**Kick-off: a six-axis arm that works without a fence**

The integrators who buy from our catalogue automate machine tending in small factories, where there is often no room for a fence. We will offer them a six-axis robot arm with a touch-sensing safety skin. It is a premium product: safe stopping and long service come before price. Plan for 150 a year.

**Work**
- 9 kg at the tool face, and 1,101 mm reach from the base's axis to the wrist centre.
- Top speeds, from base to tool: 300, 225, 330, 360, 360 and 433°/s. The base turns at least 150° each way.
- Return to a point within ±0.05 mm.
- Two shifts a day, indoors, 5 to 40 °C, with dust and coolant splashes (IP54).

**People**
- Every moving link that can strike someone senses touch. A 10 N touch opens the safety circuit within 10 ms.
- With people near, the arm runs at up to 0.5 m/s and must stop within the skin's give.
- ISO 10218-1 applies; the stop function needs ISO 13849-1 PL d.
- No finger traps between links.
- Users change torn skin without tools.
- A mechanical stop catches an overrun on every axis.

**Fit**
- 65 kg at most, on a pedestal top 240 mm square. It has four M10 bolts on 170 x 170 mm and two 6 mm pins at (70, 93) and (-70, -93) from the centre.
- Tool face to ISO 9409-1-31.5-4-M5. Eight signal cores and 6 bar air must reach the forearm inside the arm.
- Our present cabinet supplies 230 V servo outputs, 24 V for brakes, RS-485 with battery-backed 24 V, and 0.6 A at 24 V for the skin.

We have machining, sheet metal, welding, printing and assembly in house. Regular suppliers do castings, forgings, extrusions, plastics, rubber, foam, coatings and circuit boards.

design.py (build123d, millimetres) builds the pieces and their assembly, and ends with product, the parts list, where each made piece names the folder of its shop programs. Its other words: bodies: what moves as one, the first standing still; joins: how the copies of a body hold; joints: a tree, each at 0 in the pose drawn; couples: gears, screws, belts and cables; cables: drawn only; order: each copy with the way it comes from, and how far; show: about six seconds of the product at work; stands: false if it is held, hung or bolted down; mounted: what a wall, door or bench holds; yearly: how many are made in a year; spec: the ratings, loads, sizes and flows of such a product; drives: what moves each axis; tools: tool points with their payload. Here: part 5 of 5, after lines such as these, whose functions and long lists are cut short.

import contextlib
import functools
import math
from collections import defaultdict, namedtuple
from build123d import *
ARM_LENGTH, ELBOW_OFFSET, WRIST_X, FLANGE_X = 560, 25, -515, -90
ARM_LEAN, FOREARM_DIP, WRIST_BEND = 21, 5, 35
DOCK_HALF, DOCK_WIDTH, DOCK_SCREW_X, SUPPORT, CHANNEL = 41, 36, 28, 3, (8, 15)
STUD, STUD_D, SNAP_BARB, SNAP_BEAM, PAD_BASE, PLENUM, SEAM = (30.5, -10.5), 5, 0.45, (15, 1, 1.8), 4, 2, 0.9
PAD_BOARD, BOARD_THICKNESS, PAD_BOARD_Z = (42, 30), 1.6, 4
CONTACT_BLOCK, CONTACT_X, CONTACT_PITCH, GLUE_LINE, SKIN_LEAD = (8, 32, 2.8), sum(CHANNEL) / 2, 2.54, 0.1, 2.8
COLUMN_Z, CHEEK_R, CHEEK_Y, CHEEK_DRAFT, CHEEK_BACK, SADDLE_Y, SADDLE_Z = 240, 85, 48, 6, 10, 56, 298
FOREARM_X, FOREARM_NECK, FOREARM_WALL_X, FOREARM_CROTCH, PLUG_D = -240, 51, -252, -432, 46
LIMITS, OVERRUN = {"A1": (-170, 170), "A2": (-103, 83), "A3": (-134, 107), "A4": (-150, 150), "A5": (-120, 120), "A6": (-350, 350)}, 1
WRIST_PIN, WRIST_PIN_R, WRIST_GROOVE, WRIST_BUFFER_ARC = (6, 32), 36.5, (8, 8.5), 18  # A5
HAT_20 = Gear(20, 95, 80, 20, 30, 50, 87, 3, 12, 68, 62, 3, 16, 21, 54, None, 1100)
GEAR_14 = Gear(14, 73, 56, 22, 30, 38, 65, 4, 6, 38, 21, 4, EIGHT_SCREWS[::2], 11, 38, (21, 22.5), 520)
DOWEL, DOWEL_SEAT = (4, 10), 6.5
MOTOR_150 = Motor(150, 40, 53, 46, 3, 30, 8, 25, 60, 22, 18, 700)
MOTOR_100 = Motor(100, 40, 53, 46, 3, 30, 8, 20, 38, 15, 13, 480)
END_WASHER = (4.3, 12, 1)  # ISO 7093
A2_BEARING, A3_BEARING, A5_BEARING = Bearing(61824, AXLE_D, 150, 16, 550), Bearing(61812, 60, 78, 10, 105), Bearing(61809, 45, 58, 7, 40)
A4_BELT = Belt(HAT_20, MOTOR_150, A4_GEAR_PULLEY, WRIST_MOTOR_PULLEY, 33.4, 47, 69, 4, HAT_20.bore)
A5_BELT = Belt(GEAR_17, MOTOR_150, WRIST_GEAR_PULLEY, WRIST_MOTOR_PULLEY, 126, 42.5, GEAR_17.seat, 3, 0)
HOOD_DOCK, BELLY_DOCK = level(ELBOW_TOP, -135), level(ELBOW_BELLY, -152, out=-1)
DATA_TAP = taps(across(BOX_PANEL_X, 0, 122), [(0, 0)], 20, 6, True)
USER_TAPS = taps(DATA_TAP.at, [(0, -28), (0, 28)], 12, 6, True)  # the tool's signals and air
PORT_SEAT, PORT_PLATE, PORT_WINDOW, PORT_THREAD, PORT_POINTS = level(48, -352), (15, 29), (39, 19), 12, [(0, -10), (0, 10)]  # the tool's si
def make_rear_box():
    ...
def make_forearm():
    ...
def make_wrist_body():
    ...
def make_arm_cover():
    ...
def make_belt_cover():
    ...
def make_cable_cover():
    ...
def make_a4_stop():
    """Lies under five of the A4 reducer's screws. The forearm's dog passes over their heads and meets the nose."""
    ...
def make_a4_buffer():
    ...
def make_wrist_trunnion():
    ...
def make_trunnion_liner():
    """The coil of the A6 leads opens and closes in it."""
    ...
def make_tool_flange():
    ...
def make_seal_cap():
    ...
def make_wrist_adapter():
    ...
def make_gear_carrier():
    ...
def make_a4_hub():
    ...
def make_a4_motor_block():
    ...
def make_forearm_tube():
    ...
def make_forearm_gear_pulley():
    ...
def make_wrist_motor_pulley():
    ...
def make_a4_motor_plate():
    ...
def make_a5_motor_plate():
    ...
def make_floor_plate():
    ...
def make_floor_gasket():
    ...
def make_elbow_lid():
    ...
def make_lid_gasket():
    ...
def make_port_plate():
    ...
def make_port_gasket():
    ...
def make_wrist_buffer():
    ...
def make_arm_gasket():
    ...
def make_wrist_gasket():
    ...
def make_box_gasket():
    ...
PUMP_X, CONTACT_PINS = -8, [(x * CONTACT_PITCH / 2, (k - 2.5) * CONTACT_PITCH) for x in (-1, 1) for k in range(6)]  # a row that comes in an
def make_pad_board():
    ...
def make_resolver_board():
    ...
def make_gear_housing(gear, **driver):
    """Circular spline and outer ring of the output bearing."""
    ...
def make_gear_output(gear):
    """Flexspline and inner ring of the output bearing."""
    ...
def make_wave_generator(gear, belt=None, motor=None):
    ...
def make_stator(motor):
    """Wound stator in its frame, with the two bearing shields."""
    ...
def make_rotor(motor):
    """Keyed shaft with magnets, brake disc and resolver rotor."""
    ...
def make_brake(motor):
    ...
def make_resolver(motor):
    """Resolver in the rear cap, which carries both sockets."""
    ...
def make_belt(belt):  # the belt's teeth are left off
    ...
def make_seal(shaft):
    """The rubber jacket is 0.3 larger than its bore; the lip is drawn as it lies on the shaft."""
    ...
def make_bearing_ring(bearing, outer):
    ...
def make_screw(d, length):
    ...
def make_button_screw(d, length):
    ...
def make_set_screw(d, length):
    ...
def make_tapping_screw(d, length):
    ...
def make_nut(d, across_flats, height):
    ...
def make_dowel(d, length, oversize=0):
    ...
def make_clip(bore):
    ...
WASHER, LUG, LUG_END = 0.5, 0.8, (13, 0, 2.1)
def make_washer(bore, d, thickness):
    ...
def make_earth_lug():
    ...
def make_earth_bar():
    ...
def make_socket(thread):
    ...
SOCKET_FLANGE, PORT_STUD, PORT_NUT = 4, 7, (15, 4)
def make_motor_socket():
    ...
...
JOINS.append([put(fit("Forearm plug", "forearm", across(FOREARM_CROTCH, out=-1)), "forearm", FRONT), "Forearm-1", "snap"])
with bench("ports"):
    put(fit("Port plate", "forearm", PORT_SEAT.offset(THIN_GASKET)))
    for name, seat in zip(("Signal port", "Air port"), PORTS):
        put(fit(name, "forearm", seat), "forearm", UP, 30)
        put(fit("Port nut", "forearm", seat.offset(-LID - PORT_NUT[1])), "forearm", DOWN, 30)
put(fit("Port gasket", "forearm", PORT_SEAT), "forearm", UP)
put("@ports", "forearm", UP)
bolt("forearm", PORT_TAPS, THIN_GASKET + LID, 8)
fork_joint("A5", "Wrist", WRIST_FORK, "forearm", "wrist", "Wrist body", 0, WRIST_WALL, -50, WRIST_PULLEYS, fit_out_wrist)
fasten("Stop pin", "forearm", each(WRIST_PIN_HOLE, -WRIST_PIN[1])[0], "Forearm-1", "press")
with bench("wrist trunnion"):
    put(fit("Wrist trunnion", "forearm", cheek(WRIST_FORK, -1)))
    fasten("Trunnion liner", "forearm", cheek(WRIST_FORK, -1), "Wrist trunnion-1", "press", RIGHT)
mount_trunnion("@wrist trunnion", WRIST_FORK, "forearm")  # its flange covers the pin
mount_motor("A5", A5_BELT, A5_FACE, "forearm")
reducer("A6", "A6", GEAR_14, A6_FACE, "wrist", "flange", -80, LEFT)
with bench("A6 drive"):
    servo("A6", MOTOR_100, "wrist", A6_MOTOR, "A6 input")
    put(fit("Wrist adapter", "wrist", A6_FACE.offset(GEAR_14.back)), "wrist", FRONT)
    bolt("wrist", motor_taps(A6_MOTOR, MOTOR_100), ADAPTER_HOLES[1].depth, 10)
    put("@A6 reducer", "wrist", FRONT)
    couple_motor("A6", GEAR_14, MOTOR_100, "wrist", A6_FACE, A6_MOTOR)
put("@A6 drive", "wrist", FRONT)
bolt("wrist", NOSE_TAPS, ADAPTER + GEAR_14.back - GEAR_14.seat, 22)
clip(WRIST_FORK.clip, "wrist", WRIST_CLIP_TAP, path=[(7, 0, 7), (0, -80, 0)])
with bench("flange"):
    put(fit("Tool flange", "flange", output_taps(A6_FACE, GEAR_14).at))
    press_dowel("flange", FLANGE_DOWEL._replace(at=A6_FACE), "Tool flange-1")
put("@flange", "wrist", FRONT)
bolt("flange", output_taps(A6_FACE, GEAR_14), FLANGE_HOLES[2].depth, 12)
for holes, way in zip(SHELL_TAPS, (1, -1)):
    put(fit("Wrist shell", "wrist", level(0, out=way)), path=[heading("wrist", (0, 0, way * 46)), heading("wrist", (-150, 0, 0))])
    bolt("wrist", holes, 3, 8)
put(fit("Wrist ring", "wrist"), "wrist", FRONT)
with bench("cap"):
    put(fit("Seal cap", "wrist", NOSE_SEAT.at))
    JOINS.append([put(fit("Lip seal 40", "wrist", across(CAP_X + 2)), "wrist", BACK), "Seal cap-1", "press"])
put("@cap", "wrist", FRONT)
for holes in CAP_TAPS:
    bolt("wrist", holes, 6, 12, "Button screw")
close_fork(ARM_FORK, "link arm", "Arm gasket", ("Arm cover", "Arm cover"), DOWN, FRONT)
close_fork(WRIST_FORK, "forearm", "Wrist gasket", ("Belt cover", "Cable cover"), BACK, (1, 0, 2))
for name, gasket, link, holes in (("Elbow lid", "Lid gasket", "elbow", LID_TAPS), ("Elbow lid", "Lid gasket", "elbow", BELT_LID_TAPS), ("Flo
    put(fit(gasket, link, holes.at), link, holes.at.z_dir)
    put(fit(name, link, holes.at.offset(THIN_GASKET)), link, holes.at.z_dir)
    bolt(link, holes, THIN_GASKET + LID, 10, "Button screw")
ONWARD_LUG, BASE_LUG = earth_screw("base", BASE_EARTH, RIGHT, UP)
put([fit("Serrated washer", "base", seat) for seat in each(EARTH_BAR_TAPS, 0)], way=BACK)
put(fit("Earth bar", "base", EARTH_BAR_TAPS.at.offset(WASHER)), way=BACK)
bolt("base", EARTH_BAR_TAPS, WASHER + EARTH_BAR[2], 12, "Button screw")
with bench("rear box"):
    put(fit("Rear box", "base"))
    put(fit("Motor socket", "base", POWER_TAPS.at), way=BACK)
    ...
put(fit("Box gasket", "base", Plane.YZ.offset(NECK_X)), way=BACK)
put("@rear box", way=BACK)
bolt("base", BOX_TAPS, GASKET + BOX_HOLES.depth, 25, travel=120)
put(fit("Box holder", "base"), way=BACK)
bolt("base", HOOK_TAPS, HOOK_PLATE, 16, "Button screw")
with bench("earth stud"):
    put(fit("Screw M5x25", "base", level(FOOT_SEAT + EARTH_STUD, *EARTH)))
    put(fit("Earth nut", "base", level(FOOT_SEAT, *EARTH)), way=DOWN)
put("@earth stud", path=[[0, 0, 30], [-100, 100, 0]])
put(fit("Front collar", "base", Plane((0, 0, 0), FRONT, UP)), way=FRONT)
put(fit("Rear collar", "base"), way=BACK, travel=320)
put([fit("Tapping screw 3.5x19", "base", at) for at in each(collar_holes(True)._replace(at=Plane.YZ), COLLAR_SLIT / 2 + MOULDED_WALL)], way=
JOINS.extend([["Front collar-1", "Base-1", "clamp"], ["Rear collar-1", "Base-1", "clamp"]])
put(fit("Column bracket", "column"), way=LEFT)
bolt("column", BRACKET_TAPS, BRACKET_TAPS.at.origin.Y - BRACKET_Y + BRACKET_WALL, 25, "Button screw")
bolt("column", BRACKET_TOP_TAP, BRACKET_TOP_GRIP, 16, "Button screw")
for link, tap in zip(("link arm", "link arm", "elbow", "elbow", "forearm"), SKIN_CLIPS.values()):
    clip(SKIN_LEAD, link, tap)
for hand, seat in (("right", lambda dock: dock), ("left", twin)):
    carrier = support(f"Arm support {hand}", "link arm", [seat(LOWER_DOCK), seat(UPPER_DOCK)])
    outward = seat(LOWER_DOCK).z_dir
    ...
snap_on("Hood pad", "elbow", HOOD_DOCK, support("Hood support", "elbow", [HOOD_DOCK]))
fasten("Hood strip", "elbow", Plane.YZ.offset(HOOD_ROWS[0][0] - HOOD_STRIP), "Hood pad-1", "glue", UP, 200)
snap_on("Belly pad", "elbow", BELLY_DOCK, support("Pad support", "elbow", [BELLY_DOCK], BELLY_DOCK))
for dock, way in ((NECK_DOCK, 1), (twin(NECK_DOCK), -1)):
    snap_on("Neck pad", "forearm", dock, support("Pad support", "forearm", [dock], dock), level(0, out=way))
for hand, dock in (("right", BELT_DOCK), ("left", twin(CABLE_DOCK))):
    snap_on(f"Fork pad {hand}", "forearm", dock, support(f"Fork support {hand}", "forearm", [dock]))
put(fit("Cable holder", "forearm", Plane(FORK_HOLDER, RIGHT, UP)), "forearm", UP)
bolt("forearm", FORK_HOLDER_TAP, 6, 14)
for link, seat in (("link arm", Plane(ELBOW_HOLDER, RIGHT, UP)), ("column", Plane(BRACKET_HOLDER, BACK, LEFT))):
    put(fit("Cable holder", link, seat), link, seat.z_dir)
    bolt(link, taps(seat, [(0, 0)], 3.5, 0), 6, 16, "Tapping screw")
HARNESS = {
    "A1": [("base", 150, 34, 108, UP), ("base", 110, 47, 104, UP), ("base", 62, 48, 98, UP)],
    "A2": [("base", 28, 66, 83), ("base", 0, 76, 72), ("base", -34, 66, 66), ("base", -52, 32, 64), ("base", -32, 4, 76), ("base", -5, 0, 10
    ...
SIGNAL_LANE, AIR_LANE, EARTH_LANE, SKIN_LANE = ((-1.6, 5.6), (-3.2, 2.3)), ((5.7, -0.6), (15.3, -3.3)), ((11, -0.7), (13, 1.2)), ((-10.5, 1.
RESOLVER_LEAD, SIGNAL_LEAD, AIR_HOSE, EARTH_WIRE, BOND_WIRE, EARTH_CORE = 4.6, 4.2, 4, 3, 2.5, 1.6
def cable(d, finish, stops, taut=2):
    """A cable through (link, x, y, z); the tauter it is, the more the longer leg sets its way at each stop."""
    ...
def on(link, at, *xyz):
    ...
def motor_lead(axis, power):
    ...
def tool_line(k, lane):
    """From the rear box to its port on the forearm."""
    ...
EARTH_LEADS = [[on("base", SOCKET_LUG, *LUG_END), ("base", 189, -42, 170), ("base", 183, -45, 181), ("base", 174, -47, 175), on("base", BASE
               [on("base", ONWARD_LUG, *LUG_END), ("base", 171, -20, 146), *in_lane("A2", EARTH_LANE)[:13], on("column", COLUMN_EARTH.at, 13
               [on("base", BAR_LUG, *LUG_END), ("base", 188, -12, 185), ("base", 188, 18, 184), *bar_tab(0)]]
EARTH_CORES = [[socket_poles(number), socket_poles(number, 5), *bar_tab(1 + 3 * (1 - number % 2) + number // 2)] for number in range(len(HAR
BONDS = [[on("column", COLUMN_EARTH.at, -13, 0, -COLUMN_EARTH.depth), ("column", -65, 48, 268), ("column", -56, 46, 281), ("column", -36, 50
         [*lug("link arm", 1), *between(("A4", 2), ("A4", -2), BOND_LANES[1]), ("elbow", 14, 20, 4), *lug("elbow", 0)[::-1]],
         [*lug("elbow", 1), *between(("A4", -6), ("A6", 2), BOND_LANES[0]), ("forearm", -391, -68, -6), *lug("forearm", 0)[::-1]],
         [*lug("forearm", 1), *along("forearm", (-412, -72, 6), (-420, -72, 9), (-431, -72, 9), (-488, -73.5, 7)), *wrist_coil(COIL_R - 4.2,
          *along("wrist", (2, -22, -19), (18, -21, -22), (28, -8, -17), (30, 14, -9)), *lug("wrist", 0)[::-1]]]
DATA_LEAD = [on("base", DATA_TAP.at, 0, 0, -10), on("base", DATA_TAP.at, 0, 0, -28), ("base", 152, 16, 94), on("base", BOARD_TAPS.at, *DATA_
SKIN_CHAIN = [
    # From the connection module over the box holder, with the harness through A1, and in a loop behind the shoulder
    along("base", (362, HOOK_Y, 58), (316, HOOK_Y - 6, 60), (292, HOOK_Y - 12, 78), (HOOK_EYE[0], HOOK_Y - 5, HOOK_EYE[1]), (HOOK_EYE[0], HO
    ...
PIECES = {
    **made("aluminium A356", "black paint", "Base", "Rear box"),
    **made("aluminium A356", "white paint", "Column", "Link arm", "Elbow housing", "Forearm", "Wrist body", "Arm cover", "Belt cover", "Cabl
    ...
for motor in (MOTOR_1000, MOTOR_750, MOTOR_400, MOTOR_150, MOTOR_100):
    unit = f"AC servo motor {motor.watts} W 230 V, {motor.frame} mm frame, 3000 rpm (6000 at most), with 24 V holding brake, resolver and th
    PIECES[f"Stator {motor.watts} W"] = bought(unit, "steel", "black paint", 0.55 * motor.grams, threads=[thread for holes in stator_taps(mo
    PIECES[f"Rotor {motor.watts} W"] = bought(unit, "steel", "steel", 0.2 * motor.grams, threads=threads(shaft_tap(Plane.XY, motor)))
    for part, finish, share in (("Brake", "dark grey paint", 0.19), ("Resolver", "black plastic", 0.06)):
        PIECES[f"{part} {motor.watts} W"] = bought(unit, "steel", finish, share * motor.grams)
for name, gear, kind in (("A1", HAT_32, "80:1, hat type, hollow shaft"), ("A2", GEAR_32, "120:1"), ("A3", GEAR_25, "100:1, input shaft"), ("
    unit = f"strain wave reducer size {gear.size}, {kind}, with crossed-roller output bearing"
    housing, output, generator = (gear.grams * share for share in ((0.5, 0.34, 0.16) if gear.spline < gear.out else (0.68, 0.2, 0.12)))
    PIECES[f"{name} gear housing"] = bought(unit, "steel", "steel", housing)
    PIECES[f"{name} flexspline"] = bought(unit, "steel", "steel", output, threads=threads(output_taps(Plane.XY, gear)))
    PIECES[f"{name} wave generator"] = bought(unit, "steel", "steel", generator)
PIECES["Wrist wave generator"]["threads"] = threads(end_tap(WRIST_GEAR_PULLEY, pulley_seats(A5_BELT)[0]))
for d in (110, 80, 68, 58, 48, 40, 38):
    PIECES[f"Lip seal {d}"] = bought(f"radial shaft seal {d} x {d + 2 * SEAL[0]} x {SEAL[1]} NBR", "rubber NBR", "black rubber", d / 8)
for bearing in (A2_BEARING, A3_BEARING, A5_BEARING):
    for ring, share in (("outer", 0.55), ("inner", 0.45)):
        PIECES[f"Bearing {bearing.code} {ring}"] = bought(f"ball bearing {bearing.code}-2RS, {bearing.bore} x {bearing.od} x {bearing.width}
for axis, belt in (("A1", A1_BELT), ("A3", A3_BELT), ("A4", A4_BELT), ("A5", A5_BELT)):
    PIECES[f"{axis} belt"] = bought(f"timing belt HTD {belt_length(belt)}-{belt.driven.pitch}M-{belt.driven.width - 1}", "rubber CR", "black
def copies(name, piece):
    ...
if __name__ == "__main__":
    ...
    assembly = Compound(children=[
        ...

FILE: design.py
        *copies("Rotor 150 W", make_rotor(MOTOR_150)),  # Rotor 150 W
        *copies("Brake 150 W", make_brake(MOTOR_150)),  # Brake 150 W
        *copies("Resolver 150 W", make_resolver(MOTOR_150)),  # Resolver 150 W
        *copies("A4 motor plate", make_a4_motor_plate()),  # A4 motor plate
        *copies("Wrist motor pulley", make_wrist_motor_pulley()),  # Wrist motor pulley
        *copies("Gear carrier", make_gear_carrier()),  # Gear carrier
        *copies("A4 gear housing", make_gear_housing(HAT_20, belt=A4_BELT)),  # A4 gear housing
        *copies("A4 flexspline", make_gear_output(HAT_20)),  # A4 flexspline
        *copies("A4 wave generator", make_wave_generator(HAT_20, belt=A4_BELT)),  # A4 wave generator
        *copies("Lip seal 68", make_seal(68)),  # Lip seal 68
        *copies("Forearm gear pulley", make_forearm_gear_pulley()),  # Forearm gear pulley
        *copies("A4 hub", make_a4_hub()),  # A4 hub
        *copies("A4 motor block", make_a4_motor_block()),  # A4 motor block
        *copies("A4 stop", make_a4_stop()),  # A4 stop
        *copies("A4 buffer", make_a4_buffer()),  # A4 buffer
        *copies("Signal port", make_port()),  # Signal port
        *copies("Air port", make_port()),  # Air port
        *copies("Port nut", make_nut(PORT_THREAD, *PORT_NUT)),  # Port nut
        *copies("Port plate", make_port_plate()),  # Port plate
        *copies("Port gasket", make_port_gasket()),  # Port gasket
        *copies("A4 belt", make_belt(A4_BELT)),  # A4 belt
        *copies("Forearm tube", make_forearm_tube()),  # Forearm tube
        *copies("Forearm", make_forearm()),  # Forearm
        *copies("Forearm plug", make_forearm_plug()),  # Forearm plug
        *copies("Wrist body", make_wrist_body()),  # Wrist body
        *copies("Bearing 61809 outer", make_bearing_ring(A5_BEARING, True)),  # Bearing 61809 outer
        *copies("Bearing 61809 inner", make_bearing_ring(A5_BEARING, False)),  # Bearing 61809 inner
        *copies("A5 motor plate", make_a5_motor_plate()),  # A5 motor plate
        *copies("Wrist trunnion", make_wrist_trunnion()),  # Wrist trunnion
        *copies("Trunnion liner", make_trunnion_liner()),  # Trunnion liner
        *copies("End washer", make_washer(*END_WASHER)),  # End washer
        *copies("Wrist buffer", make_wrist_buffer()),  # Wrist buffer
        *copies("Stop pin", make_dowel(*WRIST_PIN)),  # Stop pin
        *copies("A5 belt", make_belt(A5_BELT)),  # A5 belt
        *copies("A6 gear housing", make_gear_housing(GEAR_14, motor=MOTOR_100)),  # A6 gear housing
        *copies("A6 flexspline", make_gear_output(GEAR_14)),  # A6 flexspline
        *copies("A6 wave generator", make_wave_generator(GEAR_14, motor=MOTOR_100)),  # A6 wave generator
        *copies("Lip seal 38", make_seal(38)),  # Lip seal 38
        *copies("Stator 100 W", make_stator(MOTOR_100)),  # Stator 100 W
        *copies("Rotor 100 W", make_rotor(MOTOR_100)),  # Rotor 100 W
        *copies("Brake 100 W", make_brake(MOTOR_100)),  # Brake 100 W
        *copies("Resolver 100 W", make_resolver(MOTOR_100)),  # Resolver 100 W
        *copies("Wrist adapter", make_wrist_adapter()),  # Wrist adapter
        *copies("Tool flange", make_tool_flange()),  # Tool flange
        *copies("Dowel", make_dowel(*DOWEL)),  # Dowel
        *copies("Wrist shell", make_wrist_shell()),  # Wrist shell
        *copies("Wrist ring", make_wrist_ring()),  # Wrist ring
        *copies("Seal cap", make_seal_cap()),  # Seal cap
        *copies("Lip seal 40", make_seal(40)),  # Lip seal 40
        *copies("Clip 20", make_clip(20)),  # Clip 20
        *copies("Arm gasket", make_arm_gasket()),  # Arm gasket
        *copies("Arm cover", make_arm_cover()),  # Arm cover
        *copies("Clip 10", make_clip(10)),  # Clip 10
        *copies("Clip 2.8", make_clip(SKIN_LEAD)),  # Clip 2.8
        *copies("Contact block", make_contact_block()),  # Contact block
        *copies("Wrist gasket", make_wrist_gasket()),  # Wrist gasket
        *copies("Belt cover", make_belt_cover()),  # Belt cover
        *copies("Cable cover", make_cable_cover()),  # Cable cover
        *copies("Lid gasket", make_lid_gasket()),  # Lid gasket
        *copies("Elbow lid", make_elbow_lid()),  # Elbow lid
        *copies("Floor gasket", make_floor_gasket()),  # Floor gasket
        *copies("Floor plate", make_floor_plate()),  # Floor plate
        *copies("Serrated washer", make_washer(4.3, 8, WASHER)),  # Serrated washer
        *copies("Earth lug", make_earth_lug()),  # Earth lug
        *copies("Earth bar", make_earth_bar()),  # Earth bar
        *copies("Rear box", make_rear_box()),  # Rear box
        *copies("Motor socket", make_motor_socket()),  # Motor socket
        *copies("Data socket", make_socket(DATA_TAP.d)),  # Data socket
        *copies("Signal socket", make_socket(USER_TAPS.d)),  # Signal socket
        *copies("Air socket", make_socket(USER_TAPS.d)),  # Air socket
        *copies("Resolver board", make_resolver_board()),  # Resolver board
        *copies("Box gasket", make_box_gasket()),  # Box gasket
        *copies("Box holder", make_box_holder()),  # Box holder
        *copies("Earth nut", make_nut(5, 8, 4.7)),  # Earth nut
        *copies("Front collar", make_front_collar()),  # Front collar
        *copies("Rear collar", make_rear_collar()),  # Rear collar
        *copies("Column bracket", make_column_bracket()),  # Column bracket
        *copies("Arm support right", make_arm_support_right()),  # Arm support right
        *copies("Lower arm pad right", make_lower_arm_pad_right()),  # Lower arm pad right
        *copies("Pad board", make_pad_board()),  # Pad board
        *copies("Pump", make_pump()),  # Pump
        *copies("Check valve", make_check_valve()),  # Check valve
        *copies("Pad base", make_pad_base()),  # Pad base
        *copies("Upper arm pad right", make_upper_arm_pad_right()),  # Upper arm pad right
        *copies("Elbow support right", make_elbow_support_right()),  # Elbow support right
        *copies("Elbow pad right", make_elbow_pad_right()),  # Elbow pad right
        *copies("Arm support left", make_arm_support_left()),  # Arm support left
        *copies("Lower arm pad left", make_lower_arm_pad_left()),  # Lower arm pad left
        *copies("Upper arm pad left", make_upper_arm_pad_left()),  # Upper arm pad left
        *copies("Elbow support left", make_elbow_support_left()),  # Elbow support left
        *copies("Elbow pad left", make_elbow_pad_left()),  # Elbow pad left
        *copies("Hood support", make_hood_support()),  # Hood support
        *copies("Hood pad", make_hood_pad()),  # Hood pad
        *copies("Hood strip", make_hood_strip()),  # Hood strip
        *copies("Seam strip", make_seam_strip()),  # Seam strip
        *copies("Pad support", make_pad_support()),  # Pad support
        *copies("Belly pad", make_belly_pad()),  # Belly pad
        *copies("Neck pad", make_neck_pad()),  # Neck pad
        *copies("Fork support right", make_fork_support_right()),  # Fork support right
        *copies("Fork pad right", make_fork_pad_right()),  # Fork pad right
        *copies("Fork support left", make_fork_support_left()),  # Fork support left
        *copies("Fork pad left", make_fork_pad_left()),  # Fork pad left
        *copies("Cable holder", make_cable_holder()),  # Cable holder
        *copies("Button screw M3x12", make_button_screw(3, 12)),  # Button screw M3x12
        *copies("Button screw M4x10", make_button_screw(4, 10)),  # Button screw M4x10
        *copies("Button screw M4x12", make_button_screw(4, 12)),  # Button screw M4x12
        *copies("Button screw M4x16", make_button_screw(4, 16)),  # Button screw M4x16
        *copies("Button screw M4x25", make_button_screw(4, 25)),  # Button screw M4x25
        *copies("Button screw M4x8", make_button_screw(4, 8)),  # Button screw M4x8
        *copies("Screw M10x16", make_screw(10, 16)),  # Screw M10x16
        *copies("Screw M10x20", make_screw(10, 20)),  # Screw M10x20
        *copies("Screw M3x10", make_screw(3, 10)),  # Screw M3x10
        *copies("Screw M3x16", make_screw(3, 16)),  # Screw M3x16
        *copies("Screw M3x20", make_screw(3, 20)),  # Screw M3x20
        *copies("Screw M3x8", make_screw(3, 8)),  # Screw M3x8
        *copies("Screw M4x12", make_screw(4, 12)),  # Screw M4x12
        *copies("Screw M4x14", make_screw(4, 14)),  # Screw M4x14
        *copies("Screw M4x16", make_screw(4, 16)),  # Screw M4x16
        *copies("Screw M4x20", make_screw(4, 20)),  # Screw M4x20
        *copies("Screw M4x22", make_screw(4, 22)),  # Screw M4x22
        *copies("Screw M4x40", make_screw(4, 40)),  # Screw M4x40
        *copies("Screw M5x12", make_screw(5, 12)),  # Screw M5x12
        *copies("Screw M5x16", make_screw(5, 16)),  # Screw M5x16
        *copies("Screw M5x25", make_screw(5, 25)),  # Screw M5x25
        *copies("Screw M5x40", make_screw(5, 40)),  # Screw M5x40
        *copies("Screw M6x20", make_screw(6, 20)),  # Screw M6x20
        *copies("Screw M6x25", make_screw(6, 25)),  # Screw M6x25
        *copies("Screw M6x30", make_screw(6, 30)),  # Screw M6x30
        *copies("Screw M6x60", make_screw(6, 60)),  # Screw M6x60
        *copies("Screw M8x22", make_screw(8, 22)),  # Screw M8x22
        *copies("Screw M8x25", make_screw(8, 25)),  # Screw M8x25
        *copies("Set screw M3x3", make_set_screw(3, 3)),  # Set screw M3x3
        *copies("Set screw M4x5", make_set_screw(4, 5)),  # Set screw M4x5
        *copies("Tapping screw 3.5x16", make_tapping_screw(3.5, 16)),  # Tapping screw 3.5x16
        *copies("Tapping screw 3.5x19", make_tapping_screw(3.5, 19)),  # Tapping screw 3.5x19
    ])


POSED = {"A2": ARM_LEAN, "A3": -90 - ARM_LEAN - FOREARM_DIP, "A5": -WRIST_BEND}


def hinge(name, on, moves, at, way):
    return {"name": name, "type": "hinge", "on": on, "moves": moves, "at": point(moves, *at), "axis": heading(moves, way), "range": [limit - POSED.get(name, 0) for limit in LIMITS[name]]}


def drive(axis, rated, peak, speed):
    return {"joint": axis, "by": MOTORS[axis][0], "rated": rated, "peak": peak, "speed": speed, "brake": True}


product = {
    "name": "Six-axis arm with safety skin",
    "yearly": 150,
    "pieces": PIECES,
    "bodies": dict(BODIES),
    "joins": JOINS,
    # A1 to A5 have buffered end stops just past the controller's limits; A6 has none.
    "joints": [
        hinge("A1", "base", "column", (0, 0, COLUMN_Z), UP),
        hinge("A2", "column", "link arm", (0, 0, 0), RIGHT),
        hinge("A3", "link arm", "elbow", (0, 0, -ELBOW_OFFSET), RIGHT),
        hinge("A4", "elbow", "forearm", (FOREARM_X, 0, 0), BACK),
        hinge("A5", "forearm", "wrist", (0, 0, 0), RIGHT),
        hinge("A6", "wrist", "flange", (FLANGE_X, 0, 0), BACK),
        *SHAFTS,
    ],
    "couples": COUPLES,
    # Rated: the motor's torque through belt and reducer at 80%, or the reducer's mean limit if that is less. Peak: the reducer's.
    # At full speed the wave generators of A1 and A2 turn at 4000 and 4500 rpm, of the 4800 that size 32 allows.
    "drives": [drive("A1", 204, 395, 300), drive("A2", 281, 459, 225), drive("A3", 102, 204, 330), drive("A4", 34, 73, 360), drive("A5", 29, 44, 360), drive("A6", 14, 30, 433)],
    "tools": [{"on": "Tool flange-1", "at": point("flange", FLANGE_X, 0, 0), "payload_kg": 9}],

    # Rails, all from the controller's cabinet:
    #   X30, 18 poles: six servo drives on a 325 V link, three phases of 230 V a motor; A1 4.4 A (13 peak), A2 5.7 A (17), A3 2.6 A (8), A4 and A5 1.4 A (4), A6 0.9 A (3); peaks last under a second.
    #   X30, 6 poles: four 24 V brake outputs (A1, A2 and A3 0.45 A each, the wrist 0.8 A) and two returns. Phases, brake and protective earth share each motor's orange lead.
    #   X30, earth contact: to the earth bar for the six motors, and to the base, from which green-yellow wires bond every casting as far as the wrist.
    #   X31: RS-485, and 24 V 0.4 A from the cabinet's battery-backed rail, to the resolver board, which excites and reads each resolver through its green lead and stores the turn counts once the brakes have closed.
    #   The same lead brings it the motor's thermal protector; when one opens, or its pair breaks, the controller closes the brakes and switches the drives off.
    #   Tool: 24 V 2 A and six signals on the black lead, and air in the blue hose, from the rear box to the two ports on the forearm.
    #   Skin: 24 V 0.48 A at most (12 pads of 40 mA) and two safety channels, on the white six-core chain from the connection module.
    #   Either channel opening, or the pendant's stop button, takes the drives' torque off and drops the brakes.
    # Every lead but the earth wires has several cores, and is drawn as one strand without its plugs
    # The wrist's leads part at plugs behind the A4 reducer, so that its belt can be changed; each loop of the skin's lead has a plug that parts at a light pull; a terminator closes the last pad. None of these is drawn
    "cables": [*(motor_lead(axis, power) for axis in HARNESS for power in (True, False)),
               *(cable(d, "green-yellow plastic", stops, 0) for d, wires in ((EARTH_WIRE, EARTH_LEADS), (BOND_WIRE, BONDS), (EARTH_CORE, EARTH_CORES)) for stops in wires),
               cable(SIGNAL_LEAD, "black plastic", tool_line(0, SIGNAL_LANE), 0), cable(AIR_HOSE, "blue plastic", tool_line(1, AIR_LANE), 0),
               cable(4, "grey plastic", DATA_LEAD), *(cable(SKIN_LEAD, "white plastic", stops) for stops in SKIN_CHAIN)],
    "order": ORDER,
    "show": [
        {"move": {"A1": -40, "A2": -45, "A3": 20, "A5": -25, "A6": 90}, "seconds": 1.3},
        {"move": {"A2": -68, "A3": 35, "A5": -17}, "seconds": 0.7},
        {"move": {"A2": -25, "A3": 25, "A5": -50}, "seconds": 0.8},
        {"move": {"A1": 60, "A2": -50, "A3": 55, "A4": 90, "A5": 80, "A6": -270}, "seconds": 1.8},
        {"move": {"A1": 0, "A2": 0, "A3": 0, "A4": 0, "A5": 0, "A6": 0}, "seconds": 1.5},
    ],
    "stands": False,
    "mounted": ["Base-1"],
    "spec": {"grams": 59000, "mates": [["Tool flange-1", "PCD 31.5"]], "loads": [{"on": "Tool flange-1", "newtons": 90, "way": [0, 0, -1]}],
             "flows": [{"of": "air", "bar": 0.01, "in": point(*on("elbow", HOOD_DOCK, PUMP_X, 0, PAD_BOARD_Z - 1)), "out": point(*on("elbow", HOOD_DOCK, PUMP_X + 8, 0, SUPPORT + PAD_BASE + 0.5)), "bore": 0.7}]},
}
